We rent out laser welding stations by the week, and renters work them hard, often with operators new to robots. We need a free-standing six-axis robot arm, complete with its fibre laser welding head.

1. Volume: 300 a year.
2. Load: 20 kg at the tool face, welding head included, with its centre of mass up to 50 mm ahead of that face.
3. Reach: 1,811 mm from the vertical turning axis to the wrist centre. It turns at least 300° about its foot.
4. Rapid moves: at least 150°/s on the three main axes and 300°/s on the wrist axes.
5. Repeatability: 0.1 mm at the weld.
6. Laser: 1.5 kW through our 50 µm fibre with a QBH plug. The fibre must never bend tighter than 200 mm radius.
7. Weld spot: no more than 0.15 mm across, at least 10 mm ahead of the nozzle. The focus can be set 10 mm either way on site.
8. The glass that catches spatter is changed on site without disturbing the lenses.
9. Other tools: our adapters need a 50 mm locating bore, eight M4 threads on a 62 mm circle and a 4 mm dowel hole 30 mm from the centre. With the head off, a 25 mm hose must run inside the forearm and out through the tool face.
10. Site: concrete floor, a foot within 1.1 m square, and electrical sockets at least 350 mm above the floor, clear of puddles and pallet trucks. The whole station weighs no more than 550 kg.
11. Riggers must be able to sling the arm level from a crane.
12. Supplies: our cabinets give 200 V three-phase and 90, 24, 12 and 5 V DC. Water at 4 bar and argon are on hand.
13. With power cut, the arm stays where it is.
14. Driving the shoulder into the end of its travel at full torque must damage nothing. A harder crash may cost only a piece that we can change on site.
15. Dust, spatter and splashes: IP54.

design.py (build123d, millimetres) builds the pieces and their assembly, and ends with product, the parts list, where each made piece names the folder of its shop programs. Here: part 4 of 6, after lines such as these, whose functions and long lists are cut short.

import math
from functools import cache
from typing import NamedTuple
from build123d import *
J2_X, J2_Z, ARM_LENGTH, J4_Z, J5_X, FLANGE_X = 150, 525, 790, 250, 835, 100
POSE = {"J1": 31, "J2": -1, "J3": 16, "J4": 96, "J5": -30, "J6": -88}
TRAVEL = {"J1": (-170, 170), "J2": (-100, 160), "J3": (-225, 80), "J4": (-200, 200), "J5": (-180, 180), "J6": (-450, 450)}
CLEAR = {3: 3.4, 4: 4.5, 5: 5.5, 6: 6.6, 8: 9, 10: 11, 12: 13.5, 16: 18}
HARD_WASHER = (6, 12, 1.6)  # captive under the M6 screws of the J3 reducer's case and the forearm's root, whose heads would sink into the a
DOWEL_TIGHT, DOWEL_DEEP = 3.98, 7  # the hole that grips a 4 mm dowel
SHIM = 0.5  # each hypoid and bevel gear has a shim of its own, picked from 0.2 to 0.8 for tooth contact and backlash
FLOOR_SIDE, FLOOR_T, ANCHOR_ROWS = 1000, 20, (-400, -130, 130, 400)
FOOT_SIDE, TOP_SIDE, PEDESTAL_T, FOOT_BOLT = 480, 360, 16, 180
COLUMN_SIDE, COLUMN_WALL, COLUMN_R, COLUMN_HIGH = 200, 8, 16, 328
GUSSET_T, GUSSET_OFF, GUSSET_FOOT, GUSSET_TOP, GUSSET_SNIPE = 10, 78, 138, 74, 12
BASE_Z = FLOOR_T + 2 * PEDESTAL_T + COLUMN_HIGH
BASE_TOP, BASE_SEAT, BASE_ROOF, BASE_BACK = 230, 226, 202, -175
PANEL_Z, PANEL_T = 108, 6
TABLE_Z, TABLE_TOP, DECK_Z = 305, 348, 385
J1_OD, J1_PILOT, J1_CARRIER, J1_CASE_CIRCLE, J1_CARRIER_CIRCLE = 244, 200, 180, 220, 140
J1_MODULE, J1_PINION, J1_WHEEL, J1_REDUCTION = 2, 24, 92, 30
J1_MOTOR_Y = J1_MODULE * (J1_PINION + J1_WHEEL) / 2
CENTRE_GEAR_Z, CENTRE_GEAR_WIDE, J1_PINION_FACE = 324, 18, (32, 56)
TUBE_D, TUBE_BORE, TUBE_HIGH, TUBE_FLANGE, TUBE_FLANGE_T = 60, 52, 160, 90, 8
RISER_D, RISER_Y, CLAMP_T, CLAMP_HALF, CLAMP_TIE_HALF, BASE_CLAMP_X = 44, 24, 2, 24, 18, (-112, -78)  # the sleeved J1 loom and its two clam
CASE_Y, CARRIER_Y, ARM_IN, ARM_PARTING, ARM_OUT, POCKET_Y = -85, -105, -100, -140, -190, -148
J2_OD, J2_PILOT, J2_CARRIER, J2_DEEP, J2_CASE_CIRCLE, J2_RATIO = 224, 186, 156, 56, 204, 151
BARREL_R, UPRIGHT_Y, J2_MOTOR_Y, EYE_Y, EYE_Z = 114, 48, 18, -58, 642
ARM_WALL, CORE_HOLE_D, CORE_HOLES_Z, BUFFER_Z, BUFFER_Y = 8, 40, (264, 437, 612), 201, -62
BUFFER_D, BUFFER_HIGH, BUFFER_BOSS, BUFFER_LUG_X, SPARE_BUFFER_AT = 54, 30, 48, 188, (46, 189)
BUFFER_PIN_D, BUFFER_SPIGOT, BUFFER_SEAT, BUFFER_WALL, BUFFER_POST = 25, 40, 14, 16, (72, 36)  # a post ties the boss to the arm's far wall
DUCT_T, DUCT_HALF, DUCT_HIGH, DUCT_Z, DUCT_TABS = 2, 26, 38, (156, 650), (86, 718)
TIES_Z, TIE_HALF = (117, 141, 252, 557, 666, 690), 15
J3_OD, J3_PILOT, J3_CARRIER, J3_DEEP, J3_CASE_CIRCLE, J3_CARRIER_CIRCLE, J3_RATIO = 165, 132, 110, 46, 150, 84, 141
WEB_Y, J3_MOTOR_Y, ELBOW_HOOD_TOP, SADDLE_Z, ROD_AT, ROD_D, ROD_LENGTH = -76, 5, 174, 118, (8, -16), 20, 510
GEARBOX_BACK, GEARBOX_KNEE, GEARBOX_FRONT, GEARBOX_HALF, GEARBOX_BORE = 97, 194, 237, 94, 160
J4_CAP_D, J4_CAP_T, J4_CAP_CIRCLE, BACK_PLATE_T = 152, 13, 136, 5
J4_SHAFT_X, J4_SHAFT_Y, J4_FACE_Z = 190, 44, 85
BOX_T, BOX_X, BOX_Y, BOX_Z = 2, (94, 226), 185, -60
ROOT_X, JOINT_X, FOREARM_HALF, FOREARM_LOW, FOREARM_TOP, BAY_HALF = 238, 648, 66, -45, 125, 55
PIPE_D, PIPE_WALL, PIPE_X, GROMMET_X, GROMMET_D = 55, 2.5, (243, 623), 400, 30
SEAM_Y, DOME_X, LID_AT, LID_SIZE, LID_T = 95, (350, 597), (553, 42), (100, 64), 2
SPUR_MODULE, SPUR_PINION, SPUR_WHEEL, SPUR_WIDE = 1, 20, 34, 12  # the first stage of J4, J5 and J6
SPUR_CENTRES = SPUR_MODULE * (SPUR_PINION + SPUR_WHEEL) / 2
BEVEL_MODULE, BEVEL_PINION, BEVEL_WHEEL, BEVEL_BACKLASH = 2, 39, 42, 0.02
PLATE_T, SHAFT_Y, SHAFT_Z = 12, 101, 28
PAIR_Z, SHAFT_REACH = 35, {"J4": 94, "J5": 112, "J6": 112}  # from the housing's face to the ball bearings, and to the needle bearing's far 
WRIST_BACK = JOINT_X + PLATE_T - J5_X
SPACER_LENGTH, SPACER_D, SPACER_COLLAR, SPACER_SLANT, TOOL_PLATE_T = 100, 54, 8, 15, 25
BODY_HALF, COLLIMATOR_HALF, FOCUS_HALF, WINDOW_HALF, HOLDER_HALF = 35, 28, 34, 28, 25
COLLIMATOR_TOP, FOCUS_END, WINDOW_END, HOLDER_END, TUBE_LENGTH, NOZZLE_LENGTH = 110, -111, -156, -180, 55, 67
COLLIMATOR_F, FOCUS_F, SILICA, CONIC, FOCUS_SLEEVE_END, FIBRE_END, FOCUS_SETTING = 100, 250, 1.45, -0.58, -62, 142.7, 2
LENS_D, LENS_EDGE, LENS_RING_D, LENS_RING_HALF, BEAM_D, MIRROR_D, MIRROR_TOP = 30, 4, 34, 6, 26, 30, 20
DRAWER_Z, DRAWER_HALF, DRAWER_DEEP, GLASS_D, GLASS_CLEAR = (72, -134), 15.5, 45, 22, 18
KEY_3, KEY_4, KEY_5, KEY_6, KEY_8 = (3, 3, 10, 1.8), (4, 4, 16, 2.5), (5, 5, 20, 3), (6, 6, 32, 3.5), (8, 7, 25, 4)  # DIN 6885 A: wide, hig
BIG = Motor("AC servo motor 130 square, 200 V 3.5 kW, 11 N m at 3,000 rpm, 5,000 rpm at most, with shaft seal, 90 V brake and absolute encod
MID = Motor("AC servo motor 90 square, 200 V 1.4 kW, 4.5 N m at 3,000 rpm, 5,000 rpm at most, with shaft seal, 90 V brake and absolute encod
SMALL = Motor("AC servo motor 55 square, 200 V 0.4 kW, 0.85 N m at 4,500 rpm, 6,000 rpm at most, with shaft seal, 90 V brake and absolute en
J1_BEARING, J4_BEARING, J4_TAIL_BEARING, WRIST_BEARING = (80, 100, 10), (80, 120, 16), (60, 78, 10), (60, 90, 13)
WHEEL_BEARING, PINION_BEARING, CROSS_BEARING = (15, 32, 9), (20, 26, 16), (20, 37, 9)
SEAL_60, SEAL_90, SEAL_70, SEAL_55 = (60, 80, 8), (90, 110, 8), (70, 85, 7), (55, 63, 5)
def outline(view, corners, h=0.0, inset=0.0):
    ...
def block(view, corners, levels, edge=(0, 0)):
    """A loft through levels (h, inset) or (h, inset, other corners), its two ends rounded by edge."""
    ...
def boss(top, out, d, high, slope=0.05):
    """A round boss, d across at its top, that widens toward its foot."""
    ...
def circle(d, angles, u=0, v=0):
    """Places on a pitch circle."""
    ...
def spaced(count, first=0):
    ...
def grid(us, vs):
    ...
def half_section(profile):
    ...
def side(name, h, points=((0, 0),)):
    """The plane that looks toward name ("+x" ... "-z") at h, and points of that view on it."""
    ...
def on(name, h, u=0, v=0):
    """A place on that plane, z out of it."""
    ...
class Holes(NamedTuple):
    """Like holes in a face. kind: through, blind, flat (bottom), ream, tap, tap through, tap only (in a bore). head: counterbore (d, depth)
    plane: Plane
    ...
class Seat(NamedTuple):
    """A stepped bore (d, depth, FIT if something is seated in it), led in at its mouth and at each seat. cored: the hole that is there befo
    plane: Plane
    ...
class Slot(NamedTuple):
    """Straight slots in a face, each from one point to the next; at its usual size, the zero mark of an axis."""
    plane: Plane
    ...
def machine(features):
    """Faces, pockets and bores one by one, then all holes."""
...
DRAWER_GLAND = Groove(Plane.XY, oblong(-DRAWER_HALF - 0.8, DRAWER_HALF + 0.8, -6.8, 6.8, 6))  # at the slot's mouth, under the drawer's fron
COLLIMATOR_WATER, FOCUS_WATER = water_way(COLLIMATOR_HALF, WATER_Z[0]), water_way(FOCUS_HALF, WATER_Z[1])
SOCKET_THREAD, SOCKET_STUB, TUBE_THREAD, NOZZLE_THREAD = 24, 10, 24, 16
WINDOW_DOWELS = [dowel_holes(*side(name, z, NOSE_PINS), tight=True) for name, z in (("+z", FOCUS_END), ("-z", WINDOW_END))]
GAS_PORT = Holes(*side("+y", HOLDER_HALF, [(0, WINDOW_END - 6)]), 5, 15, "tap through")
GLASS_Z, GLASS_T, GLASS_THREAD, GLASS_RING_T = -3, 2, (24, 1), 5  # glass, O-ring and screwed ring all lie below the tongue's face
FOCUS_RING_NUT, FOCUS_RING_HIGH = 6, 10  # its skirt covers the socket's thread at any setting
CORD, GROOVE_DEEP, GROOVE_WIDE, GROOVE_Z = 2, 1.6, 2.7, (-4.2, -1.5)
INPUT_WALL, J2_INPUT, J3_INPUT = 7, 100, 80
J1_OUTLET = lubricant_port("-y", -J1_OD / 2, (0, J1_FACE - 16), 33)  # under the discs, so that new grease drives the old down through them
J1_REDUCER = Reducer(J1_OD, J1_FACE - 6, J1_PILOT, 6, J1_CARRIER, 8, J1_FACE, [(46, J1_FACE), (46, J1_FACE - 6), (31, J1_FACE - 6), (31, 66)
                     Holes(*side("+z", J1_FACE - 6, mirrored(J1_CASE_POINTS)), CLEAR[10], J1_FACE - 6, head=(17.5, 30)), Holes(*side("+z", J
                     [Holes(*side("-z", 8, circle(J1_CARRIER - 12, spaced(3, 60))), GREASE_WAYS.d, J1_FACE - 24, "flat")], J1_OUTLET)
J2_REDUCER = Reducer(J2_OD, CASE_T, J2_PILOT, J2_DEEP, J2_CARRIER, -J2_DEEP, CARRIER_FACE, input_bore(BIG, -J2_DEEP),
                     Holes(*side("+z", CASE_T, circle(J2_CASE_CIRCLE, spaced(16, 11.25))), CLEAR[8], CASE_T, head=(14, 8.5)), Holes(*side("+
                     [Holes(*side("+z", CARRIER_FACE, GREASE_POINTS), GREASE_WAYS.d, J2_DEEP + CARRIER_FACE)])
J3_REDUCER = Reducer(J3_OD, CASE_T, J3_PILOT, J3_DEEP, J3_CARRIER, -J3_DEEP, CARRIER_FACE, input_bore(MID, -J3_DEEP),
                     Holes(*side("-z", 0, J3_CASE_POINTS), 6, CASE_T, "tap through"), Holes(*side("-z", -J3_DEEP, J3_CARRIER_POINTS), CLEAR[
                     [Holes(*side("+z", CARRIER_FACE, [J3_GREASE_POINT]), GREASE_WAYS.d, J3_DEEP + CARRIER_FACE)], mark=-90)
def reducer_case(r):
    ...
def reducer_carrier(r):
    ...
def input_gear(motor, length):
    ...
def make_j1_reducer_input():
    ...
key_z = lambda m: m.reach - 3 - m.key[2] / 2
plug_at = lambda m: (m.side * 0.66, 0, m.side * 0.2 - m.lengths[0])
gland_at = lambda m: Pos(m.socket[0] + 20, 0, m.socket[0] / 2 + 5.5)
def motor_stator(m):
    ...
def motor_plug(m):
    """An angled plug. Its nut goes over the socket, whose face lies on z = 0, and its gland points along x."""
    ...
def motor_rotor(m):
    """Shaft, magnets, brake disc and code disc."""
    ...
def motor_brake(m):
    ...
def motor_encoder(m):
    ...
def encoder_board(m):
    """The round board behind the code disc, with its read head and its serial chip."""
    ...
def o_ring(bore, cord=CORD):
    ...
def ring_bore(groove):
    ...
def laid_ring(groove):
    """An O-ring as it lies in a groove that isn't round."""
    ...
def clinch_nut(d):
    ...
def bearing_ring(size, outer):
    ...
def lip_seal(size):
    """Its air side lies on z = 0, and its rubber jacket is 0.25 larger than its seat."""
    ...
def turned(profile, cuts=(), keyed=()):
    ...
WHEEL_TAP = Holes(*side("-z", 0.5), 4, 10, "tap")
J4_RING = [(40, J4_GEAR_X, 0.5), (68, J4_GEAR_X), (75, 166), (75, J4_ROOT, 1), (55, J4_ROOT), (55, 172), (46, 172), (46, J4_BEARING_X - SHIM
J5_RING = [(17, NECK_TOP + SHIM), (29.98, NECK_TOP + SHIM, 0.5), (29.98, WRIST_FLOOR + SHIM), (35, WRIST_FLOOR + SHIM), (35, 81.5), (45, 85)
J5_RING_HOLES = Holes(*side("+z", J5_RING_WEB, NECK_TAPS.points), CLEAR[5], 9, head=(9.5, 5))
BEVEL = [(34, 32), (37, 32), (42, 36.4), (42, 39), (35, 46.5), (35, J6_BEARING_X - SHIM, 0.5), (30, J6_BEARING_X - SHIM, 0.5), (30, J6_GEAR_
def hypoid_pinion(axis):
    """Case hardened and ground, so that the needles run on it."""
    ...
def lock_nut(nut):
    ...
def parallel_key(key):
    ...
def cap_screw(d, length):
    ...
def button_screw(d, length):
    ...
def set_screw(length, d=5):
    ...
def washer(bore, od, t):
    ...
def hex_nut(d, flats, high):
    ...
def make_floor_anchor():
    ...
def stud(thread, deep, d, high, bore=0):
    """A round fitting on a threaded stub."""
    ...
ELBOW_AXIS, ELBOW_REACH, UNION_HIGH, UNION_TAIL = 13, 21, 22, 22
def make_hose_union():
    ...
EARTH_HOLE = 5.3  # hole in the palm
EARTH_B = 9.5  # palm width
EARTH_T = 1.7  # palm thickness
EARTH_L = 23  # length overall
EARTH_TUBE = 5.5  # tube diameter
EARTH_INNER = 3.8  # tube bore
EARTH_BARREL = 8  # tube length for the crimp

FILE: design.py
def make_earth_lug():
    end = EARTH_L - EARTH_B / 2
    with BuildPart() as lug:
        with BuildSketch():
            Circle(EARTH_B / 2)
            with Locations((EARTH_B / 4, 0)):
                Rectangle(EARTH_B / 2 + 0.2, EARTH_B)
            Circle(EARTH_HOLE / 2, mode=Mode.SUBTRACT)
        extrude(amount=EARTH_T)
        with BuildSketch(Plane.YZ.offset(EARTH_B / 2)):  # the flat palm opens into the tube
            with Locations((0, EARTH_T / 2)):
                RectangleRounded(EARTH_B, EARTH_T, 0.2 * EARTH_T)
        with BuildSketch(Plane.YZ.offset(end - EARTH_BARREL)):
            with Locations((0, EARTH_TUBE / 2)):
                RectangleRounded(EARTH_TUBE, EARTH_TUBE, EARTH_TUBE / 2 - 0.02)  # as good as round
        loft()
        with BuildSketch(Plane.YZ.offset(end - EARTH_BARREL)):
            with Locations((0, EARTH_TUBE / 2)):
                Circle(EARTH_TUBE / 2)
        extrude(amount=EARTH_BARREL)
        with BuildSketch(Plane.YZ.offset(end)):
            with Locations((0, EARTH_TUBE / 2)):
                Circle(EARTH_INNER / 2)
        extrude(amount=-EARTH_BARREL, mode=Mode.SUBTRACT)
        with Locations((end - EARTH_BARREL + 1.3, 0, EARTH_TUBE)):
            Cylinder(0.8, EARTH_TUBE, mode=Mode.SUBTRACT)  # to see that the wire is home
    return lug.part


def make_rod_cap():
    grip, r = ROD_D / 2 - 0.2, ROD_D / 2 + 1.8
    return turned([(grip, -20), (r, -20), (r, 3, 1.2), (0, 3), (0, 0), (grip, 0)])


def make_cable_tie():
    band = lambda grow: [(-TIE_HALF - grow, -26 - grow, 13 + grow), (TIE_HALF + grow, -26 - grow, 13 + grow), (TIE_HALF + grow, DUCT_T + 0.6 + grow, 1 + grow), (-TIE_HALF - grow, DUCT_T + 0.6 + grow, 1 + grow)]
    with BuildPart() as tie:
        extrude(outline("xz", band(0.6)), 2.4, both=True)
        extrude(outline("xz", band(-0.6)), 2.4, both=True, mode=Mode.SUBTRACT)
    return tie.part


@cache
def make_heavy_cable_tie():
    """Drawn round the J1 loom's sleeve, which lies under z = 0, and through the slots of its clamp."""
    half = [(CLAMP_TIE_HALF + 12, -RISER_D - 1, RISER_D / 2 + 0.5), (CLAMP_TIE_HALF, -0.5, 0), (CLAMP_TIE_HALF, CLAMP_T + 0.9, 1.9)]
    band = half + [(-u, v, r) for u, v, r in half[::-1]]
    with BuildPart() as tie:
        extrude(outline("xz", band, inset=-0.9), 3.8, both=True)
        extrude(outline("xz", band, inset=0.9), 3.8, both=True, mode=Mode.SUBTRACT)
    return tie.part


def make_harness_socket():
    shell = lambda inset: cut_out(SOCKET_AT, (SOCKET_SIZE[0] - inset, SOCKET_SIZE[1] - inset), 3)
    with BuildPart() as socket:
        extrude(outline("xy", cut_out(SOCKET_AT, SOCKET_FLANGE, 4)), SOCKET_T, dir=(0, 0, 1))
        extrude(outline("xy", shell(0.5), -SOCKET_DEEP), SOCKET_DEEP + 28, dir=(0, 0, 1))
        extrude(outline("xy", shell(4), 12), 16, dir=(0, 0, 1), mode=Mode.SUBTRACT)
        machine([Holes(*side("+z", SOCKET_T, SOCKET_POINTS), CLEAR[4], SOCKET_T)])
    return socket.part


def make_signal_socket():
    with BuildPart() as socket:
        extrude(outline("xy", cut_out(SIGNAL_AT, SIGNAL_FLANGE, 4)), SOCKET_T, dir=(0, 0, 1))
        add(boss((*SIGNAL_AT, 20), (0, 0, 1), SIGNAL_D, SOCKET_DEEP + 20, 0))
        machine([Seat(*side("+z", 20, [SIGNAL_AT]), [(SIGNAL_D - 3, 12)]), Holes(*side("+z", SOCKET_T, SIGNAL_POINTS), CLEAR[4], SOCKET_T)])
    return socket.part


CELL_D, CELL_LONG, CELL_FLOOR, BATTERY_FLANGE = 34, 61.5, -52, (98, 80)
battery_room = cut_out(BATTERY_AT, (2 * CELL_D + 1, 2 * CELL_D + 1), 17.5)


def make_battery_box():
    with BuildPart() as case:
        extrude(outline("xy", cut_out(BATTERY_AT, BATTERY_FLANGE, 5)), 3, dir=(0, 0, 1))
        extrude(outline("xy", cut_out(BATTERY_AT, (BATTERY_SIZE[0] - 2, BATTERY_SIZE[1] - 2), 19)), 3 - CELL_FLOOR, dir=(0, 0, -1))
        extrude(outline("xy", battery_room, CELL_FLOOR), 60, dir=(0, 0, 1), mode=Mode.SUBTRACT)
        machine([Holes(*side("+z", 3, BATTERY_POINTS), CLEAR[4], 3)])
    return case.part


def make_battery_lid():
    with BuildPart() as lid:
        extrude(outline("xy", cut_out(BATTERY_AT, BATTERY_FLANGE, 5), 3), 3, dir=(0, 0, 1))
        extrude(outline("xy", cut_out(BATTERY_AT, BATTERY_SIZE, 8), 3), 10, dir=(0, 0, 1))
        extrude(outline("xy", battery_room), CELL_FLOOR + CELL_LONG, dir=(0, 0, 1), mode=Mode.SUBTRACT)
        machine([Holes(*side("+z", 6, LID_SCREW_POINTS), CLEAR[4], 3), Holes(*side("+z", 6, BOX_SCREW_POINTS), 7.5, 3)])
    return lid.part


def lens(focal):
    """Plano-convex, with a flat rim on z = 0; the crown is a conic, which takes out the spherical aberration."""
    radius, clear = focal * (SILICA - 1), BEAM_D / 2 + 0.5
    across, along = radius / math.sqrt(1 + CONIC), radius / (1 + CONIC)  # the half axes of its ellipse
    with BuildPart() as glass:
        with BuildSketch(Plane.XZ):
            with Locations((0, -along * math.sqrt(1 - (clear / across) ** 2))):
                Ellipse(across, along)
            Rectangle(LENS_D, LENS_D, align=Align.MIN, mode=Mode.INTERSECT)
            Rectangle(LENS_D / 2, LENS_EDGE, align=(Align.MIN, Align.MAX))
        revolve(axis=Axis.Z)
    return glass.part


MIRROR_R = MIRROR_D / 2 - 0.03


def make_viewing_mirror():
    """A mount whose mirror spans the whole bore: it passes the beam and turns the weld's picture toward the camera."""
    low, high = LENS_RING_HALF - BODY_HALF + 0.1, MIRROR_TOP
    with BuildPart() as mirror:
        with Locations(Rot(0, -45, 0)):
            Box(2 * MIRROR_D, MIRROR_D, 1.5)
        Cylinder(BEAM_D / 2 + 1, 2 * MIRROR_D, mode=Mode.INTERSECT)
        revolve(half_section([(BEAM_D / 2, low), (MIRROR_R, low, 0.3), (MIRROR_R, high, 0.5), (BEAM_D / 2, high)]), Axis.Z)
        add(boss((MIRROR_D / 2, 0, 0), (1, 0, 0), 16, 5.5, 0), mode=Mode.SUBTRACT)
    return mirror.part


QBH_HIGH, QBH_SHOULDER, QBH_JACKET = 136, FOCUS_RING_NUT + FOCUS_SETTING, [(5, 44), (8.5, 44), (8.5, 98), (5, 98)]

FIBRE_SOCKET = [(7, -SOCKET_STUB), (SOCKET_THREAD / 2, -SOCKET_STUB, 1), (SOCKET_THREAD / 2, QBH_SHOULDER), (22, QBH_SHOULDER), (22, 34), (25, 36), (25, 72, 4), (17, 82), (11, 82), (11, QBH_HIGH, 2), (0, QBH_HIGH),
                (0, FIBRE_END - COLLIMATOR_TOP), (7, FIBRE_END - COLLIMATOR_TOP)]
QBH_PORTS = [on("+z", 116, 0, 15), on("-y", -25, 0, 92)]  # the mouths of the plug's water jacket, in and out
CAMERA_HOLES = Holes(*side("+z", 22, CAMERA_POINTS), CLEAR[4], 22, head=(8, 14))


def make_weld_camera():
    with BuildPart() as camera:
        add(block("xy", [(-20, -32, 8), (20, -32, 8), (20, 12, 4), (13, 18, 3), (13, 52, 3), (-13, 52, 3), (-13, 18, 3), (-20, 12, 4)], [(0, 0), (22, 0)], (0, 2)))
        machine([CAMERA_HOLES])
    return camera.part


@cache
def make_bolt_washer():
    return washer(17, 30, 3)


@cache
def make_base_nut():
    return hex_nut(16, 24, 14.8)


@cache
def make_backup_cell():
    return turned([(0, 0), (CELL_D / 2, 0, 0.5), (CELL_D / 2, CELL_LONG - 1.5, 0.5), (4.5, CELL_LONG - 1.5), (4.5, CELL_LONG), (0, CELL_LONG)])


def toothed_washer(bore, od, t):
    with BuildPart() as toothed:
        add(washer(bore, od, t))
        with PolarLocations(od / 2, od):
            Box(2.4, 1, 4, mode=Mode.SUBTRACT)
    return toothed.part


@cache
def make_earth_washer():
    return toothed_washer(5.3, 10, 1)


COVER_WASHER = (8.4, 15, 0.8)


@cache
def make_cover_earth_washer():
    return toothed_washer(*COVER_WASHER)


@cache
def make_forearm_washer():
    return washer(*HARD_WASHER)


@cache
def make_large_motor_plug():
    return motor_plug(BIG)


def make_medium_motor_plug():
    return motor_plug(MID)


def make_cable_tube_bush():
    """The twisting loom bears on these at the tube's mouths"""
    return stud(TUBE_BORE + 0.1, 12, TUBE_BORE + 3, 3, RISER_D + 4)


def make_cable_tube_o_ring():
    return o_ring(ring_bore(TUBE_GROOVE), 2)


def make_j1_carrier_o_ring():
    return o_ring(ring_bore(J1_CARRIER_GROOVE), 2)


def make_j1_reducer_case():
    return reducer_case(J1_REDUCER)


def make_j1_reducer_carrier():
    return reducer_carrier(J1_REDUCER)


def make_j1_case_o_ring():
    return o_ring(J1_PILOT - 3.5)


def make_j1_bearing_inner_ring():
    return bearing_ring(J1_BEARING, False)


def make_j1_bearing_outer_ring():
    return bearing_ring(J1_BEARING, True)


@cache
def make_tube_seal():
    return lip_seal(SEAL_60)


@cache
def make_large_motor_stator():
    return motor_stator(BIG)


@cache
def make_large_motor_rotor():
    return motor_rotor(BIG)


@cache
def make_large_motor_brake():
    return motor_brake(BIG)


@cache
def make_large_motor_encoder():
    return motor_encoder(BIG)


@cache
def make_large_motor_encoder_board():
    return encoder_board(BIG)


@cache
def make_large_motor_o_ring():
    return o_ring(BIG.pilot + CORD)


@cache
def make_large_motor_key():
    return parallel_key(KEY_6)


def make_j1_pinion_washer():
    return washer(8.4, 30, 5)


def make_j2_reducer_case():
    return reducer_case(J2_REDUCER)


def make_j2_reducer_carrier():
    return reducer_carrier(J2_REDUCER)


def make_j2_reducer_input():
    return input_gear(BIG, J2_INPUT)


def make_j2_case_o_ring():
    return o_ring(J2_PILOT - 3.5)


@cache
def make_hood_washer():
    return washer(5, 10, 1)


@cache
def make_bracket_nut():
    return clinch_nut(5)


@cache
def make_sealing_ring():
    return washer(8.2, 12, 1)


@cache
def make_grease_way_o_ring():
    return o_ring(8, 2)


def make_j3_inner_o_ring():
    return o_ring(ring_bore(J3_CARRIER_GROOVES[0]), 2)


def make_j3_outer_o_ring():
    return o_ring(ring_bore(J3_CARRIER_GROOVES[1]), 2)


def make_j2_buffer():
    return turned([(BUFFER_PIN_D / 2 - 0.3, 0, 1), (BUFFER_D / 2, 0), (BUFFER_D / 2, BUFFER_HIGH, 2.5), (BUFFER_PIN_D / 2 - 0.3, BUFFER_HIGH)])


def make_j3_reducer_case():
    return reducer_case(J3_REDUCER)


def make_j3_reducer_carrier():
    return reducer_carrier(J3_REDUCER)


def make_j3_reducer_input():
    return input_gear(MID, J3_INPUT)


@cache
def make_j3_case_washer():
    return washer(*HARD_WASHER)


def make_j3_case_o_ring():
    return o_ring(J3_PILOT - 3.5)


def make_medium_motor_stator():
    return motor_stator(MID)


def make_medium_motor_rotor():
    return motor_rotor(MID)


def make_medium_motor_brake():
    return motor_brake(MID)


def make_medium_motor_encoder():
    return motor_encoder(MID)


def make_medium_motor_encoder_board():
    return encoder_board(MID)


def make_medium_motor_o_ring():
    return o_ring(MID.pilot + CORD)


def make_medium_key():
    return parallel_key(KEY_5)


def make_core_hole_plug():
    return stud(WEB_HOLE.d + 0.6, 14, 30, 8)


@cache
def make_oil_sight_glass():
    return stud(20, 10, 26, 7)


@cache
def make_tray_nut():
    return clinch_nut(4)


TOOL_SOCKET_TAPS = Holes(*side("+z", -BOX_T, circle(TOOL_SOCKET_CIRCLE, spaced(4, 45))), 3, 4, "tap through")


def make_tool_socket():
    """Its flange lies behind the cover."""
    with BuildPart() as socket:
        revolve(half_section([(0, -12), (11, -12, 0.4), (11, 12, 1), (8, 12), (8, 2), (0, 2)]), Axis.Z)
        extrude(outline("xy", square(16.5, 3), -BOX_T), TOOL_SOCKET_TAPS.depth, dir=(0, 0, -1))
        machine([TOOL_SOCKET_TAPS])
    return socket.part


def make_tool_socket_cap():
    return turned([(11, 3), (16, 3, 0.5), (16, 14, 1.5), (0, 14), (0, 12), (11, 12)])


def make_gas_outlet():
    return stud(14, 12, 20, 12, 6)


def make_gas_outlet_nut():
    return hex_nut(14, 19, 4)


def make_j4_bearing_inner_ring():
    return bearing_ring(J4_BEARING, False)


def make_j4_bearing_outer_ring():
    return bearing_ring(J4_BEARING, True)


def make_j4_cap_o_ring():
    return o_ring(J4_BEARING[1], 2)


def make_back_plate_o_ring():
    return o_ring(GEARBOX_BORE, 2)


def make_j4_plate_o_ring():
    return laid_ring(J4_PLATE_GROOVE)


def make_j4_seal():
    return lip_seal(SEAL_90)


def make_j4_hypoid_ring():
    return turned(J4_RING, keyed=(KEY_8, J4_BEARING[0], J4_GEAR_X, J4_BEARING_X))


def make_j4_key():
    return parallel_key(KEY_8)


def make_j4_lock_nut():
    return lock_nut(J4_NUT)


def make_j4_tail_bearing_inner_ring():
    return bearing_ring(J4_TAIL_BEARING, False)


def make_j4_tail_bearing_outer_ring():
    return bearing_ring(J4_TAIL_BEARING, True)


def dowel(d, length):
    return turned([(0, 0), (d / 2, 0, d / 10), (d / 2, length, d / 10), (0, length)])


@cache
def make_dowel():
    return dowel(4, 12)


@cache
def make_wrist_dowel():
    return dowel(4, 24)


@cache
def make_base_dowel():
    return dowel(*BASE_DOWEL)


def make_j4_ring_shim():
    return washer(J4_BEARING[0] + 0.1, 92, SHIM)


@cache
def make_wrist_gear_shim():
    return washer(WRIST_BEARING[0] + 0.1, 70, SHIM)


@cache
def make_driver_way_cap():
    r = DRIVER_WAYS.head[0] / 2 + 0.3
    return turned([(r - 1.5, 0), (r, 0, 0.5), (r, 4, 0.3), (0, 4), (0, 2.5), (r - 1.5, 2.5)])


def make_lead_grommet():
    return stud(GROMMET_D + 0.4, 8, 36, 3, 22)


@cache
def make_small_motor_stator():
    return motor_stator(SMALL)


@cache
def make_small_motor_rotor():
    return motor_rotor(SMALL)


@cache
def make_small_motor_brake():
    return motor_brake(SMALL)


@cache
def make_small_motor_encoder():
    return motor_encoder(SMALL)


@cache
def make_small_motor_encoder_board():
    return encoder_board(SMALL)


@cache
def make_small_motor_o_ring():
    return o_ring(SMALL.pilot + CORD)


@cache
def make_small_key():
    return parallel_key(KEY_3)


@cache
def make_motor_pinion_washer():
    return washer(3.2, END_WASHER_D, END_WASHER_T)


@cache
def make_wheel_bearing_inner_ring():
    return bearing_ring(WHEEL_BEARING, False)


@cache
def make_wheel_bearing_outer_ring():
    return bearing_ring(WHEEL_BEARING, True)


@cache
def make_pinion_bearing():
    bore, od, wide = PINION_BEARING
    return turned([(bore / 2 + 0.02, 0, 0.5), (od / 2, 0, 0.8), (od / 2, wide, 0.8), (bore / 2 + 0.02, wide, 0.5)])


@cache
def make_side_shaft_nut():
    return lock_nut(PAIR_NUT)


@cache
def make_spur_wheel_washer():
    return washer(4.3, END_WASHER_D, END_WASHER_T)


@cache
def make_side_shaft_shim():
    return washer(27, WHEEL_BEARING[1] - 0.1, SHIM)


def make_j4_hypoid_pinion():
    return hypoid_pinion("J4")


def make_j5_hypoid_pinion():
    return hypoid_pinion("J5")


def make_j6_hypoid_pinion():
    return hypoid_pinion("J6")


def make_wrist_plate_o_ring():
    return laid_ring(WRIST_PLATE_GROOVE)


def make_wrist_cover_o_ring():
    return o_ring(ring_bore(WRIST_COVER_GROOVE), 1.5)


@cache
def make_wrist_bearing_inner_ring():
    return bearing_ring(WRIST_BEARING, False)


@cache
def make_wrist_bearing_outer_ring():
    return bearing_ring(WRIST_BEARING, True)


@cache
def make_wrist_seal():
    return lip_seal(SEAL_70)


def make_j5_hypoid_ring():
    return turned(J5_RING, [J5_RING_HOLES])


def make_j5_hub_o_ring():
    return o_ring(ring_bore(HUB_GROOVE), 1.5)


def make_j6_cap_o_ring():
    return o_ring(WRIST_BEARING[1], 1.5)


@cache
def make_cross_shaft_bearing_inner_ring():
    return bearing_ring(CROSS_BEARING, False)


@cache
def make_cross_shaft_bearing_outer_ring():
    return bearing_ring(CROSS_BEARING, True)


@cache
def make_cross_shaft_shim():
    return washer(20.1, 28, SHIM)


def make_cross_shaft_washer():
    return washer(6.4, 28, 4)


def make_bevel_wheel():
    with BuildPart() as wheel:
        revolve(half_section(BEVEL), Axis.Z)
        add([*bevel_gaps(BEVEL_WHEEL, BEVEL_PINION), keyway(KEY_4, WRIST_BEARING[0], J6_GEAR_X, J6_BEARING_X)], mode=Mode.SUBTRACT)
    return wheel.part


def make_j6_key():
    return parallel_key(KEY_4)


def make_j6_lock_nut():
    return lock_nut(J6_NUT)


def make_j6_rear_seal():
    return lip_seal(SEAL_55)


def make_collimator_lens():
    return lens(COLLIMATOR_F)


def make_focus_lens():
    return lens(FOCUS_F)


@cache
def make_lens_o_ring():
    return o_ring(LENS_D - 3, 1.5)


@cache
def make_cover_glass():
    return washer(0, GLASS_D, GLASS_T)


@cache
def make_glass_ring():
    r = GLASS_THREAD[0] / 2
    return turned([(9.5, 0), (r, 0, 0.2), (r, GLASS_RING_T, 0.2), (9.5, GLASS_RING_T)], [Slot(*side("+z", GLASS_RING_T, [(-r, 0), (r, 0)]), 1.2, 0.8)])


@cache
def make_drawer_o_ring():
    return laid_ring(DRAWER_GLAND)


@cache
def make_glass_o_ring():
    return o_ring(GLASS_D - 3, 1.5)


def make_mirror_screw():
    return set_screw(16)


def make_fibre_socket():
    with BuildPart() as socket:
        revolve(half_section(FIBRE_SOCKET), Axis.Z)
        add([boss(at.position, Plane(at).z_dir, 10, long, 0) for at, long in zip(QBH_PORTS, (28, 18))])
        revolve(half_section(QBH_JACKET), Axis.Z, mode=Mode.SUBTRACT)
        machine([Holes(Plane(at), [(0, 0)], 3.5, deep, "flat", (6, 12)) for at, deep in zip(QBH_PORTS, (26, 19))])
        add(boss((0, 15, 93), (0, 1, 0), 3, 9, 0), mode=Mode.SUBTRACT)
    return socket.part


@cache
def make_water_plug():
    return set_screw(5)


# ================================================================ where the links and units stand
BASE = Pos(0, 0, BASE_Z)
TURRET = BASE * Rot(0, 0, POSE["J1"])
LOWER_ARM = TURRET * Pos(J2_X, 0, J2_Z) * Rot(0, POSE["J2"], 0)
ELBOW = LOWER_ARM * Pos(0, 0, ARM_LENGTH) * Rot(0, POSE["J3"], 0)
FOREARM = ELBOW * Pos(0, 0, J4_Z) * Rot(POSE["J4"], 0, 0)
WRIST = FOREARM * Pos(J5_X, 0, 0)
TILT = WRIST * Rot(0, POSE["J5"], 0)
FLANGE = TILT * Rot(POSE["J6"], 0, 0) * on("+x", 0)
up = lambda z: Pos(0, 0, z)
down = lambda z: on("-z", z)
SPACER = FLANGE * up(FLANGE_X)
MOUNT = SPACER * SPACER_END
HEAD = MOUNT * up(TOOL_PLATE_T + BODY_HALF) * on("+x", 0).inverse()

PANEL = BASE * Plane((BASE_BACK, 0, PANEL_Z), (0, -1, 0), (-1, 0, 0)).location
PANEL_FACE = PANEL * up(PANEL_T)
J1_CASE, J2_CASE, J3_CASE = TURRET * down(TABLE_Z), TURRET * on("-y", CASE_Y, J2_X, J2_Z), ELBOW * on("-y", CASE_Y)
J3_OUTPUT = LOWER_ARM * on("-y", CASE_Y, 0, ARM_LENGTH)
J1_INPUT = TURRET * Rot(0, 0, 180 / J1_WHEEL)
J4_FIXED, J4_TURNING = ELBOW * on("+x", 0, 0, J4_Z), FOREARM * on("+x", 0)
J5_FIXED, J5_TURNING, J6_FIXED = WRIST * on("+y", 0), TILT * on("+y", 0), TILT * on("+x", 0)
CROSS = J5_TURNING * Rot(0, 0, (180 - POSE["J6"] * BEVEL_WHEEL) / BEVEL_PINION)
J4_DRIVE, WRIST_DRIVE = ELBOW * Pos(J4_SHAFT_X, J4_SHAFT_Y, J4_FACE_Z), WRIST * on("+x", WRIST_BACK)
BIG_MOTORS = [TURRET * at * Rot(0, 0, -90) for at in (on("-z", DECK_Z, 0, J1_MOTOR_Y), on("-y", J2_MOTOR_Y, J2_X, J2_Z))]
J3_MOTOR = ELBOW * on("-y", J3_MOTOR_Y) * Rot(0, 0, -90)
SMALL_MOTORS = [J4_DRIVE * Pos(0, SPUR_CENTRES, -PLATE_T) * Rot(0, 0, 90)] + [WRIST_DRIVE * Pos(*at, -PLATE_T) * Rot(0, 0, 180) for at in WRIST_MOTORS]
SIDE_SHAFTS = [at * Rot(0, 0, 180 / SPUR_WHEEL) for at in [J4_DRIVE * Rot(0, 0, 90)] + [WRIST_DRIVE * Pos(*at) for at in WRIST_SHAFTS]]
DUCT = LOWER_ARM * on("-y", ARM_OUT - DUCT_HIGH + DUCT_T)
SHELF = up(HARNESS_Z) * flange_place(HARNESS_BRACKET.flanges[0], HARNESS_T) * flange_place(HARNESS_SHELF, HARNESS_T) * Pos(*SHELF_TIE, HARNESS_T)
TRAY = on("-y", J3_MOTOR_Y + BOX_T)
TAB = TRAY * flange_place(TRAY_TAB, BOX_T) * Pos(TAB_MIDDLE, 0)
BRACKETS = [TURRET * at for at in TURRET_BRACKETS] + [ELBOW * at for at in ELBOW_BRACKETS]
HOOD_FIXINGS = [at * BRACKET_FACE for at in [*BRACKETS, TURRET * GUARD_TAB]]
LOOM_CLAMPS = [BASE * BASE_CLAMP_AT, TURRET * TURRET_CLAMP_AT]
HEAVY_TIES = [at * flange_place(clamp.flanges[0], CLAMP_T) * Pos(*tie) * Rot(0, 0, turn)
              for at, clamp, ties, turn in zip(LOOM_CLAMPS, (BASE_CLAMP, TURRET_CLAMP), (BASE_CLAMP_TIES, TURRET_CLAMP_TIES), (90, 0)) for tie in ties]
MOTOR_PLUGS = [at * Pos(*plug_at(m)) * Rot(0, 90, 0) * Rot(0, 0, turn) for at, m, turn in zip([*BIG_MOTORS, J3_MOTOR], (BIG, BIG, MID), (125, 225, 110))]
ARM_BUFFER = LOWER_ARM * on("+y", BUFFER_Y, 0, BUFFER_Z)  # the other axes have no stops: the controller ends their travel
LOOM_PLATE_AT, BRIDGE = ELBOW * on("-y", GEARBOX_HALF + 1 + LOOM_PLATE_T), FOREARM * on("+y", SEAM_Y, BRIDGE_X) * Rot(0, 0, 90)
TERMINAL_END = (EARTH_L - EARTH_B / 2, 0, EARTH_TUBE / 2)
EARTHS = [PANEL * on("-z", 0, *EARTH_POINT) * Rot(0, 0, -90), BASE * BASE_EARTH_TAP.places()[0] * Rot(0, 0, -90), LOWER_ARM * ARM_EARTH_TAP.places()[0] * Rot(0, 0, -90)]

# Each dowel's place, and the piece that grips it
DOWELS = [(frame * at, holder) for frame, holes, holder in (
    (ELBOW, J4_DOWELS, "Elbow casing"), (FLANGE, TOOL_FLANGE_CUTS[1], "Tool spacer"), (SPACER, SPACER_DOWELS, "Tool spacer"), (MOUNT, MOUNT_DOWELS, "Tool plate"), *[(HEAD, f, "Window block") for f in WINDOW_DOWELS],
    (J4_TURNING, SPINDLE_DOWEL, "J4 spindle"), (TILT, HUB_DOWEL, "Tilting body")) for at in holes.places(0.5 - DOWEL_DEEP)]
# Inlets and outlets of the grease of J1, J2 and J3, and of the oil of J4 and the wrist
PORTS = [frame * at for frame, f in ((TURRET, TURRET_PORT), (J1_CASE, J1_OUTLET[0]), (LOWER_ARM, GREASE_TAPS), (LOWER_ARM, J3_OUTLET[0]), (ELBOW, J3_INLET[0]), (ELBOW, FILLER_TAP), (ELBOW, J4_DRAIN[0]),
                                     (WRIST * WRIST_COVER_AT, WRIST_PORT), (TILT, WRIST_DRAIN)) for at in f.places()]
LENS_RINGS = [HEAD * down(BODY_HALF + LENS_RING_HALF), HEAD * up(FOCUS_SLEEVE_END)]
USER_SOCKET, GAS_OUTLET = (ELBOW * on("+y", BOX_Y, x, z) for x, z, _ in USER_PORTS)
DRAWERS = [HEAD * on("+x", COLLIMATOR_HALF, 0, z) for z in DRAWER_Z]
WATER_ELBOWS = [at * Rot(0, 0, turn) for at, turn in zip(COLLIMATOR_WATER[2].places() + FOCUS_WATER[2].places(), (0, 180, 0, 0))]
GAS_ELBOW = GAS_PORT.places()[0] * Rot(0, 0, 180)
QBH_MOUTHS = [up(COLLIMATOR_TOP) * at for at in QBH_PORTS]
key_at = lambda key, d, z: Pos(d / 2 - key[3], 0, z)
motor_key = lambda m: key_at(m.key, m.shaft, key_z(m))


# ================================================================ cables and hoses: points (body, x, y, z, direction) in each body's own frame
FRAMES = {"base": BASE, "turret": TURRET, "lower arm": LOWER_ARM, "elbow": ELBOW, "forearm": FOREARM, "flange": HEAD}
AHEAD, BACK, LEFT, RIGHT, UP, DOWN = (1, 0, 0), (-1, 0, 0), (0, 1, 0), (0, -1, 0), (0, 0, 1), (0, 0, -1)
via = lambda body, *points: [(body, *p) for p in points]
LOOM_Y = ARM_OUT - DUCT_HIGH + 15
SOCKET_X, BATTERY_X, UNION_X = (BASE_BACK - PANEL_T + deep for deep in (SOCKET_DEEP, 3 - CELL_FLOOR, UNION_TAIL))
aside = lambda loom, shift: [(*p, shift) for p in loom]
# Between its two clamps the J1 loom hangs in a loop, so that 0.7 m of it share the twist: 240 degrees a metre, of the 360 that its cables bear.
RISER = (via("base", *[(x, RISER_Y, RISER_Z, AHEAD) for x in (SOCKET_X, *BASE_CLAMP_X)], (40, 54, 160, AHEAD), (102, 30, 99, (0, -4, -10)), (42, -2, 38, (-10, -2, 0)), (-18, -8, 99, UP), (0, 0, 216, UP))
         + via("turret", (0, 0, DECK_Z + 29, UP)))
over_shelf = lambda along: (*(SHELF * Pos(0, along, 13)).position, tuple(Plane(SHELF).y_dir))
SHOULDER_LOOP = (via("turret", over_shelf(14), over_shelf(56), (-88, -150, 327, (3, -9, -1)), (-50, -218, 320), (12, -272, 316), (90, -284, 334))
                 + via("lower arm", (-10, -258, -128), (0, -224, -37), (0, LOOM_Y, DUCT_TABS[0] - 2, UP)))
over_tab = lambda along: (*(TAB * Pos(0, along, -13)).position, tuple(-Plane(TAB).y_dir))
ELBOW_LOOP = via("lower arm", (0, LOOM_Y, DUCT_TABS[1] + 2, UP)) + via("elbow", (32, -244, 46), (122, -284, 94), (214, -256, 100), (258, -170, 86), over_tab(TAB_LONG + 2))
# Lanes of the leads of J3 to J6, in a bundle 25 across; in the J1 loom that bundle and the leads of J1 and J2 lie side by side, 41 across.
POWER_LANES, SIGNAL_LANES = [(-5.4, -3.4), (2.7, -8.5), (3.8, -0.7), (5.4, 7.1)], [(-5.3, 8.3), (-8.7, 4.6), (9.5, 2.7), (-0.1, 9.9)]
TOOL_LANE, GAS_LANE, EARTH_LANE, WRIST_SHIFT = (9.6, -2.4), (-0.6, 4.3), (8, -6.7), (-2.9, -4.2)
ARM_SHIFT, J1_LANES, J2_LANES = (0, 8.1), [(7.5, -10.6), (15, -1.5)], [(-7.5, -10.6), (-15, -1.5)]
SHOULDER_LOOM = aside(RISER, ARM_SHIFT) + via("turret", (-50, 0, 450, (-10, 0, -1)), over_shelf(-16)) + SHOULDER_LOOP
ARM_LOOM = SHOULDER_LOOM + ELBOW_LOOP + via("elbow", over_tab(3), (200, 29, 54, (-10, 0, -1)))
FOREARM_LOOM = aside(via("elbow", (150, 26, 46, BACK), (115, 62, 46, LEFT), (115, 102, 46, LEFT), (115, 136, 80, UP), *[(LOOM_PLATE_X, GEARBOX_HALF + 16, LOOM_PLATE_TIE + end, UP) for end in (-4, 12)],
                         (82, 110, 186, (-10, -2, 1)), (54, 76, 200, (-1, -8, 5)), (58, 30, 238, (3, -8, 5)), (95, 0, J4_Z, AHEAD))
                     + via("forearm", (ROOT_X + 50, 0, 0, AHEAD), (GROMMET_X - 34, -12, 0, AHEAD), (GROMMET_X, 22, 0, LEFT), (GROMMET_X, 40, 0, LEFT), (BRIDGE_X, SEAM_Y - 13, 0, AHEAD)), WRIST_SHIFT)
# Conduit and fibre hang free between their lacings; each point is given on the nearest link
CONDUIT = (via("base", (-240, -36, 320, (0, 7, 7))) + via("turret", (-150, 222, 362), (-64, 290, 314), (40, 295, 268), (160, 268, 280), (258, 260, 356, (7, 0, 7)))
           + via("lower arm", (278, 250, 350, (0.4, 0, 10))) + via("elbow", (241, 225, 102, (-4, -1.5, 9)), (174, 195, 218), (88, 128, 288), (42, -6, 288), (78, -112, 238), (168, -166, 174), (259, -178, 128),
                                                                                      (384, -190, 78), (537, -190, 74), (648, -172, 141), (748, -150, 258), (846, -122, 368, (7, 2, 8))))


def course(points):
    """Body, place and direction of each point; where none is given, the direction halves the bend."""
    places = [(FRAMES[p[0]] * Pos(*p[1:4])).position for p in points]
    chords = [(b - a).normalized() for a, b in zip(places, places[1:])]
    ways = [(FRAMES[p[0]] * Pos(*p[4])).position - FRAMES[p[0]].position if p[4:] else a + b for p, a, b in zip(points, chords[:1] + chords, chords + chords[-1:])]
    return [(p[0], place, way.normalized()) for p, place, way in zip(points, places, ways)]


def laid(corners, radius, step):
    """Places and directions along a run that goes round each corner in an arc of this radius; on the arcs they lie a step apart at most."""
    first, *tips, last = [place for _, place, _ in course(corners)]
    run = []
    for before, tip, after in zip([first, *tips], tips, [*tips[1:], last]):
        a, b = (tip - before).normalized(), (after - tip).normalized()
        leg = radius * math.tan(math.radians(a.get_angle(b)) / 2)
        arc = Edge.make_tangent_arc(tip - a * leg, a, tip + b * leg)
        count = math.ceil(arc.length / step)
        run += [(arc @ (k / count), arc % (k / count)) for k in range(count + 1)]
    return [(first, run[0][1]), *run, (last, run[-1][1])]


def carried(body, run):
    """The points of a run on the body that they move with."""
    planes = [Plane(FRAMES[body].inverse() * Plane(place, z_dir=way).location) for place, way in run]
    return via(body, *[(*at.origin, tuple(at.z_dir)) for at in planes])


# From its sling the fibre slides through a loose lacing on the conduit, and goes on to its plug in a wide loop to the right of the head. The tubes join it at the top of the loop.
FIBRE_LEAST_R, FIBRE_R, FIBRE_STEP = 200, 220, 80  # it is laid wider than its maker's least bend radius, which raises the arch over the head
SLING = (ROD_AT[0], ROD_AT[1] + 26, SADDLE_Z + ROD_FOOT_T + SLING_Z)
FIBRE_CORNERS = (via("elbow", SLING, (-35, -45, 855), (375, -80, 875), (520, -90, 470), (800, -150, 215), (805, -405, 270))
                 + via("flange", (180, -525, 165), (145, -320, 465), (0, 0, 500), (0, 0, COLLIMATOR_TOP + QBH_HIGH)))
FIBRE_SPAN = laid(FIBRE_CORNERS, FIBRE_R, FIBRE_STEP)
LOOP_FOOT, LOOP_TOP = -24, -9  # points of the fibre, counted from its plug
FIBRE = (via("base", (-700, 560, 6 - BASE_Z, AHEAD), (-520, 530, 30 - BASE_Z), (-307, 469, -215), (-169, 458, 67)) + via("turret", (202, 420, 315)) + via("lower arm", (183, 320, 444))
         + via("elbow", (188, 244, 223, (-4, -3.5, 9)), (102, 120, 402)) + carried("elbow", FIBRE_SPAN[:LOOP_FOOT + 1]) + carried("flange", FIBRE_SPAN[LOOP_FOOT + 1:]))
TUBE_ARCH = via("flange", (-60, -85, 240), (45, -255, 245), (125, -360, 355)) + FIBRE[LOOP_TOP:-2]
FIBRE_TIES, CONDUIT_TIES = (-len(FIBRE_SPAN), -29, LOOP_FOOT, -17, -16, -15, LOOP_TOP, -6, -4, -3), (5, 10, 17, 18)


def cable(d, finish, loom, lane=(0, 0), tail=(), start=()):
    """A cable that keeps its lane (u, v) along a loom, with a start and a tail of its own. A point that is set aside shifts all lanes."""
    points = course([*start, *loom, *tail])
    last, through = points[len(start)][2], []
    across = (Vector(LEFT) - last * last.Y + Vector(AHEAD) * (abs(last.Y) > 0.99)).normalized()
    for k, (body, place, way) in enumerate(points):
        if 0 <= k - len(start) < len(loom):
            across, last = across - (last + way) * (across.dot(way) / (1 + last.dot(way))), way
            u, v = map(sum, zip(lane, *loom[k - len(start)][5:]))
            place = place + across * u + way.cross(across) * v
        through.append([body, [round(c, 2) for c in place], [round(c, 4) for c in way]])
    return {"d": d, "finish": finish, "through": through}


def signal_cable(loom, lane, tail):
    """It leaves the round socket and joins the loom at its second point."""
    return cable(5, "black rubber", loom[1:], lane, tail, via("base", (SOCKET_X, 0.7 * lane[0] - SIGNAL_AT[0], PANEL_Z + SIGNAL_AT[1] + 0.7 * lane[1], AHEAD)))


def earth_wire(stud, *way):
    return cable(4, "green plastic", via("base", (*(BASE.inverse() * stud * up(1) * Pos(*TERMINAL_END)).position, UP), *way))


def motor_leads(body, motor, at, loom, lanes, power_way, signal_way, plug=None):
    """The power and brake cable of a motor, to its socket or its angled plug, and the encoder cable."""
    ends = plug * gland_at(motor) if plug else at * Pos(*plug_at(motor)), at * Pos(motor.side * 0.3 + 9, 0, motor.lengths[2] / 2 - sum(motor.lengths))
    mouths = [Plane(FRAMES[body].inverse() * end) for end in ends]
    power, signal = (via(body, *way, (*end.origin, tuple(-end.x_dir))) for way, end in zip((power_way, signal_way), mouths))
    return [cable(motor.lead, "black rubber", loom, lanes[0], power), signal_cable(loom, lanes[1], signal)]


def mouth(elbow):
    """Where a tube that runs down the head meets a push-in elbow."""
    return (*(elbow * Pos(0, ELBOW_REACH, ELBOW_AXIS)).position, DOWN)


def throat(elbow):
    return list((HEAD * elbow * Pos(0, ELBOW_REACH - 3, ELBOW_AXIS)).position)


def tie(body, place, way, r=13):
    """A lacing round a bundle."""
    plane = Plane(place, z_dir=way)
    turn = [plane.location * Rot(0, 0, a) * Pos(r, 0, a / 180) for a in range(0, 361, 90)]
    return {"d": 2, "finish": "black plastic", "through": [[body, list(at.position), list(Plane(at).y_dir)] for at in turn]}


# ================================================================ words of the product
SEAMS = [[(-34.7, 19.5, 2.4, -0.5, -42, 32.4), (-27.8, 17.4, 5, -0.6, -42, 33), (-20.9, 16.5, 6.1, -0.7, -42, 33.3)],
         [(-26.8, 10.8, 13.1, -9.5, 100, -38.5), (-27.2, 19.8, 2, -10.1, 100, -36.1), (-27.6, 28.9, -10.6, -11.2, 100, -32.5)]]
each = lambda name, last, first=1: [f"{name}-{k}" for k in range(first, last + 1)]


def hinge(name, carrier, moved, at):
    travel = {"range": [end - POSE[name] for end in TRAVEL[name]]} if name in TRAVEL else {}
    return {"name": name, "type": "hinge", "on": carrier, "moves": moved, "at": list(at.position), "axis": list(Plane(at).z_dir), **travel}


def put(copies, frame=None, way=UP, travel=100):
    """A step of the assembly: the copies come from way, as seen in frame."""
    step = {"put": [copies] if isinstance(copies, str) else copies}
    return {**step, "from": [round(c, 6) for c in (frame * Pos(*way)).position - frame.position], "travel": travel} if frame else step


def lead_in(copies, frame, *moves):
    """The same along several straight moves, from its place outward."""
    return {"put": copies, "path": [[round(c, 4) for c in (frame * Pos(*move)).position - frame.position] for move in moves]}


def group(name, *steps):
    return {"group": name, "steps": list(steps)}


def motor_parts(size, k=1):
    return [f"{size} motor {part}-{k}" for part in ("stator", "rotor", "brake", "encoder", "encoder board")]


def tapped(*features):
    return [{"male": False, "d": f.d, "pitch": f.pitch, "from": list(f.plane.from_local_coords(p)), "to": list(f.plane.from_local_coords((*p, -f.depth)))} for f in features for p in f.points]


def thread(d, pitch, start, end, male=True):
    return [{"male": male, "d": d, "pitch": pitch, "from": [0, 0, start], "to": [0, 0, end]}]


def socket_thread(m):
    (d, pitch, long), (x, y, z) = m.socket, plug_at(m)
    return [{"male": True, "d": d, "pitch": pitch, "from": [x, y, z], "to": [x - long, y, z]}]


def plug_thread(m):
    return thread(*m.socket[:2], -m.socket[2], 0, False)


def made(folder, material, finish, threads=()):
    return {"folder": folder, "material": material, "finish": finish, **({"threads": threads} if threads else {})}


def unit(name, material, finish, grams, threads=(), **more):
    return {"bought": name, "material": material, "finish": finish, "grams": round(grams, 1), **({"threads": threads} if threads else {}), **more}


def standard(name, finish="blackened steel"):
    return {"bought": name, "finish": finish}


YELLOW, GREY, BLACK_PAINT, SILVER = "#f7d40c paint", "#56585c paint", "black paint", "aluminium"
PINION_THREADS = tapped(WHEEL_TAP) + thread(*PAIR_NUT[:2], PAIR_Z - PAIR_NUT[3] - 1, PAIR_Z + 1)


def small_drive(k):
    """The side shaft and the motor of J4, J5 or J6, each built up on the bench."""
    axis, shaft, motor = f"J{k + 3}", SIDE_SHAFTS[k - 1], SMALL_MOTORS[k - 1]
    return [group(f"{axis} shaft", put(f"{axis} hypoid pinion-1"), *[put(rings("Wheel bearing", n), shaft, DOWN) for n in (2 * k, 2 * k - 1)], put(f"Side shaft nut-{k}", shaft, DOWN), put(f"Small key-{k + 3}", shaft, AHEAD)),
            group(f"{axis} motor", put(motor_parts("Small", k)), put(f"Small motor O-ring-{k}", motor), put(f"Small key-{k}", motor, AHEAD), *[put(f"Motor pinion{part}-{k}", motor) for part in ("", " washer", " screw")])]


def shaft_fitted(k, travel):
    """A side shaft goes into its housing from the motor's side."""
    parts = (f"Pinion bearing-{k}", f"Side shaft shim-{k}", f"@J{k + 3} shaft", f"Bearing lock ring-{k}", *[f"Spur wheel{part}-{k}" for part in ("", " washer", " screw")])
    return [put(part, SIDE_SHAFTS[k - 1], DOWN, travel) for part in parts]


def side_shaft(k):
    return [f"J{k + 3} hypoid pinion-1", f"Small key-{k + 3}", *each("Wheel bearing inner ring", 2 * k, 2 * k - 1), f"Side shaft nut-{k}", *[f"Spur wheel{part}-{k}" for part in ("", " washer", " screw")]]


def shaft_seated(k):
    return [*each("Wheel bearing outer ring", 2 * k, 2 * k - 1), f"Pinion bearing-{k}", f"Side shaft shim-{k}", f"Bearing lock ring-{k}"]


def rings(bearing, k=1):
    return [f"{bearing} inner ring-{k}", f"{bearing} outer ring-{k}"]


def plugged(*ports):
    return [put(f"{part}-{k}", PORTS[k - 1], UP, 30) for k in ports for part in ("Sealing ring", "Lubricant plug")]


def reduced(follower, driver, ratio, *between):
    return {"follows": follower, "drive": driver, "ratio": ratio, "between": [f"{name}-1" for name in between], "unit": True}


def drive(axis, motor, rated, peak, speed):
    return {"joint": axis, "by": motor[:2], "rated": rated, "peak": peak, "speed": speed, "brake": True}


if __name__ == "__main__":
    assembly = Compound(children=[
        Location() * make_floor_plate(),  # Floor plate-1
        *[Pos(*at, FLOOR_T) * make_floor_anchor() for at in ANCHORS],  # Floor anchor
        down(FLOOR_T + PEDESTAL_T) * make_pedestal_foot(),  # Pedestal foot-1
        up(FLOOR_T + PEDESTAL_T) * make_pedestal_column(),  # Pedestal column-1
        *[Rot(0, 0, a) * on("-y", y + GUSSET_T / 2, COLUMN_SIDE / 2, FLOOR_T + PEDESTAL_T) * make_gusset() for a, y in grid(spaced(4), (-GUSSET_OFF, GUSSET_OFF))],  # Gusset
        up(BASE_Z - PEDESTAL_T) * make_pedestal_top(),  # Pedestal top-1
        *[BASE * Pos(*at, -BASE_DOWEL[1] / 2) * make_base_dowel() for at in BASE_DOWEL_POINTS[::3]],  # Base dowel
        *[at * make_bolt_washer() for at in [Pos(*p, FLOOR_T + PEDESTAL_T) for p in FOOT_BOLTS] + [BASE * p for p in BASE_FEET.places()]],  # Bolt washer
        *[Pos(*at, FLOOR_T + PEDESTAL_T + 3) * cap_screw(16, 35) for at in FOOT_BOLTS],  # Pedestal bolt
        BASE * make_base(),  # Base-1
        *[BASE * at * cap_screw(16, 60) for at in BASE_FEET.places(3)],  # Base bolt
        *[BASE * Pos(*at) * down(-PEDESTAL_T) * make_base_nut() for at in BASE_BOLTS],  # Base nut
        PANEL * make_connector_panel(),  # Connector panel-1
        *[BASE * at * cap_screw(5, 16) for at in PANEL_TAPS.places(PANEL_T)],  # Panel screw
        PANEL_FACE * make_harness_socket(),  # Harness socket-1
        PANEL_FACE * make_signal_socket(),  # Signal socket-1
        *[PANEL_FACE * Pos(*at, SOCKET_T) * cap_screw(4, 10) for at in SOCKET_POINTS + SIGNAL_POINTS],  # Socket screw
        PANEL_FACE * make_battery_box(),  # Battery box-1
        *[PANEL_FACE * Pos(*BATTERY_AT) * Pos(*at, CELL_FLOOR) * make_backup_cell() for at in corners_at(CELL_D / 2)],  # Backup cell
        PANEL_FACE * make_battery_lid(),  # Battery lid-1
        *[PANEL_FACE * Pos(*at, 3) * cap_screw(4, 8) for at in BOX_SCREW_POINTS],  # Battery box screw
        *[PANEL_FACE * Pos(*at, 6) * cap_screw(4, 12) for at in LID_SCREW_POINTS],  # Battery lid screw
        *[PANEL * at * make_hose_union() for at in UNION_TAPS.places()],  # Hose union
        *[at * up(1) * make_earth_lug() for at in EARTHS],  # Earth lug
        *[at * make_earth_washer() for at in EARTHS],  # Earth washer
        *[at * up(EARTH_T + 1) * cap_screw(5, 10) for at in EARTHS],  # Earth screw
        BASE * up(BASE_SEAT - TUBE_FLANGE_T) * make_cable_tube(),  # Cable tube-1
        *[BASE * up(BASE_SEAT - TUBE_FLANGE_T) * at * make_cable_tube_bush() for at in (down(0), up(TUBE_HIGH))],  # Cable tube bush
        LOOM_CLAMPS[0] * make_base_loom_clamp(),  # Base loom clamp-1
        LOOM_CLAMPS[1] * make_turret_loom_clamp(),  # Turret loom clamp-1
        *[frame * at * cap_screw(5, 10) for frame, taps in ((BASE, BASE_CLAMP_TAPS), (TURRET, TURRET_CLAMP_TAPS)) for at in taps.places(CLAMP_T)],  # Loom clamp screw
        *[at * make_heavy_cable_tie() for at in HEAVY_TIES],  # Heavy cable tie
        *[BASE * at * cap_screw(4, 16) for at in TUBE_TAPS.places(TUBE_FLANGE_T - 0.2)],  # Cable tube screw
        BASE * TUBE_GROOVE.place * make_cable_tube_o_ring(),  # Cable tube O-ring-1
        BASE * J1_CARRIER_GROOVE.place * make_j1_carrier_o_ring(),  # J1 carrier O-ring-1
        J1_CASE * make_j1_reducer_case(),  # J1 reducer case-1
        BASE * down(TABLE_Z) * make_j1_reducer_carrier(),  # J1 reducer carrier-1
        J1_CASE * up(sum(GROOVE_Z) / 2) * make_j1_case_o_ring(),  # J1 case O-ring-1
        J1_INPUT * make_j1_reducer_input(),  # J1 reducer input-1
        *[J1_CASE * at * cap_screw(10, 60) for at in J1_REDUCER.case_holes.places()],  # J1 case screw
        *[BASE * at * cap_screw(12, 40) for at in BASE_SPOTS.places(-BASE_SPOTS.depth)],  # J1 carrier screw
        J1_INPUT * up(CENTRE_GEAR_Z) * make_centre_gear(),  # Centre gear-1
        *[J1_INPUT * up(CENTRE_GEAR_Z) * at * cap_screw(6, 20) for at in CENTRE_GEAR_HOLES.places()],  # Centre gear screw
        TURRET * up(CENTRE_GEAR_Z + 24) * make_j1_bearing_inner_ring(),  # J1 bearing inner ring-1
        TURRET * up(CENTRE_GEAR_Z + 24) * make_j1_bearing_outer_ring(),  # J1 bearing outer ring-1
        *[at * make_tube_seal() for at in (TURRET * down(TABLE_Z + 64), J4_FIXED * up(GEARBOX_BACK - BACK_PLATE_T + 0.5))],  # Tube seal
        TURRET * make_turret(),  # Turret-1
        *[at * make_large_motor_stator() for at in BIG_MOTORS],  # Large motor stator
        *[at * make_large_motor_plug() for at in MOTOR_PLUGS[:2]],  # Large motor plug
        *[at * make_large_motor_rotor() for at in BIG_MOTORS],  # Large motor rotor
        *[at * make_large_motor_brake() for at in BIG_MOTORS],  # Large motor brake
        *[at * make_large_motor_encoder() for at in BIG_MOTORS],  # Large motor encoder
        *[at * make_large_motor_encoder_board() for at in BIG_MOTORS],  # Large motor encoder board
        *[at * up(-GROOVE_DEEP / 2) * make_large_motor_o_ring() for at in BIG_MOTORS],  # Large motor O-ring
        *[at * Pos(*p) * down(-BIG.flange) * cap_screw(8, 25) for at in BIG_MOTORS for p in motor_holes(BIG)],  # Large motor screw
        *[at * motor_key(BIG) * make_large_motor_key() for at in BIG_MOTORS],  # Large motor key
        BIG_MOTORS[0] * up(BIG.collar) * make_j1_pinion(),  # J1 pinion-1
        BIG_MOTORS[0] * up(BIG.reach + 1) * make_j1_pinion_washer(),  # J1 pinion washer-1
        BIG_MOTORS[0] * up(BIG.reach + 6) * button_screw(8, 20),  # J1 pinion screw-1
        J2_CASE * make_j2_reducer_case(),  # J2 reducer case-1
        LOWER_ARM * on("-y", CASE_Y) * make_j2_reducer_carrier(),  # J2 reducer carrier-1
        BIG_MOTORS[1] * make_j2_reducer_input(),  # J2 reducer input-1
        J2_CASE * up(sum(GROOVE_Z) / 2) * make_j2_case_o_ring(),  # J2 case O-ring-1

        BIG_MOTORS[1] * up(J2_INPUT) * cap_screw(8, 60),  # J2 input screw-1
        *[J2_CASE * at * cap_screw(8, 20) for at in J2_REDUCER.case_holes.places()],  # J2 case screw
        *[LOWER_ARM * at * cap_screw(10, 60) for at in J2_CARRIER_HOLES.places()],  # J2 carrier screw
        TURRET * on("-y", UPRIGHT_Y + GUARD_T) * make_motor_guard(),  # Motor guard-1
        *[TURRET * at * cap_screw(4, 10) for at in GUARD_TAPS.places(GUARD_T)],  # Guard screw
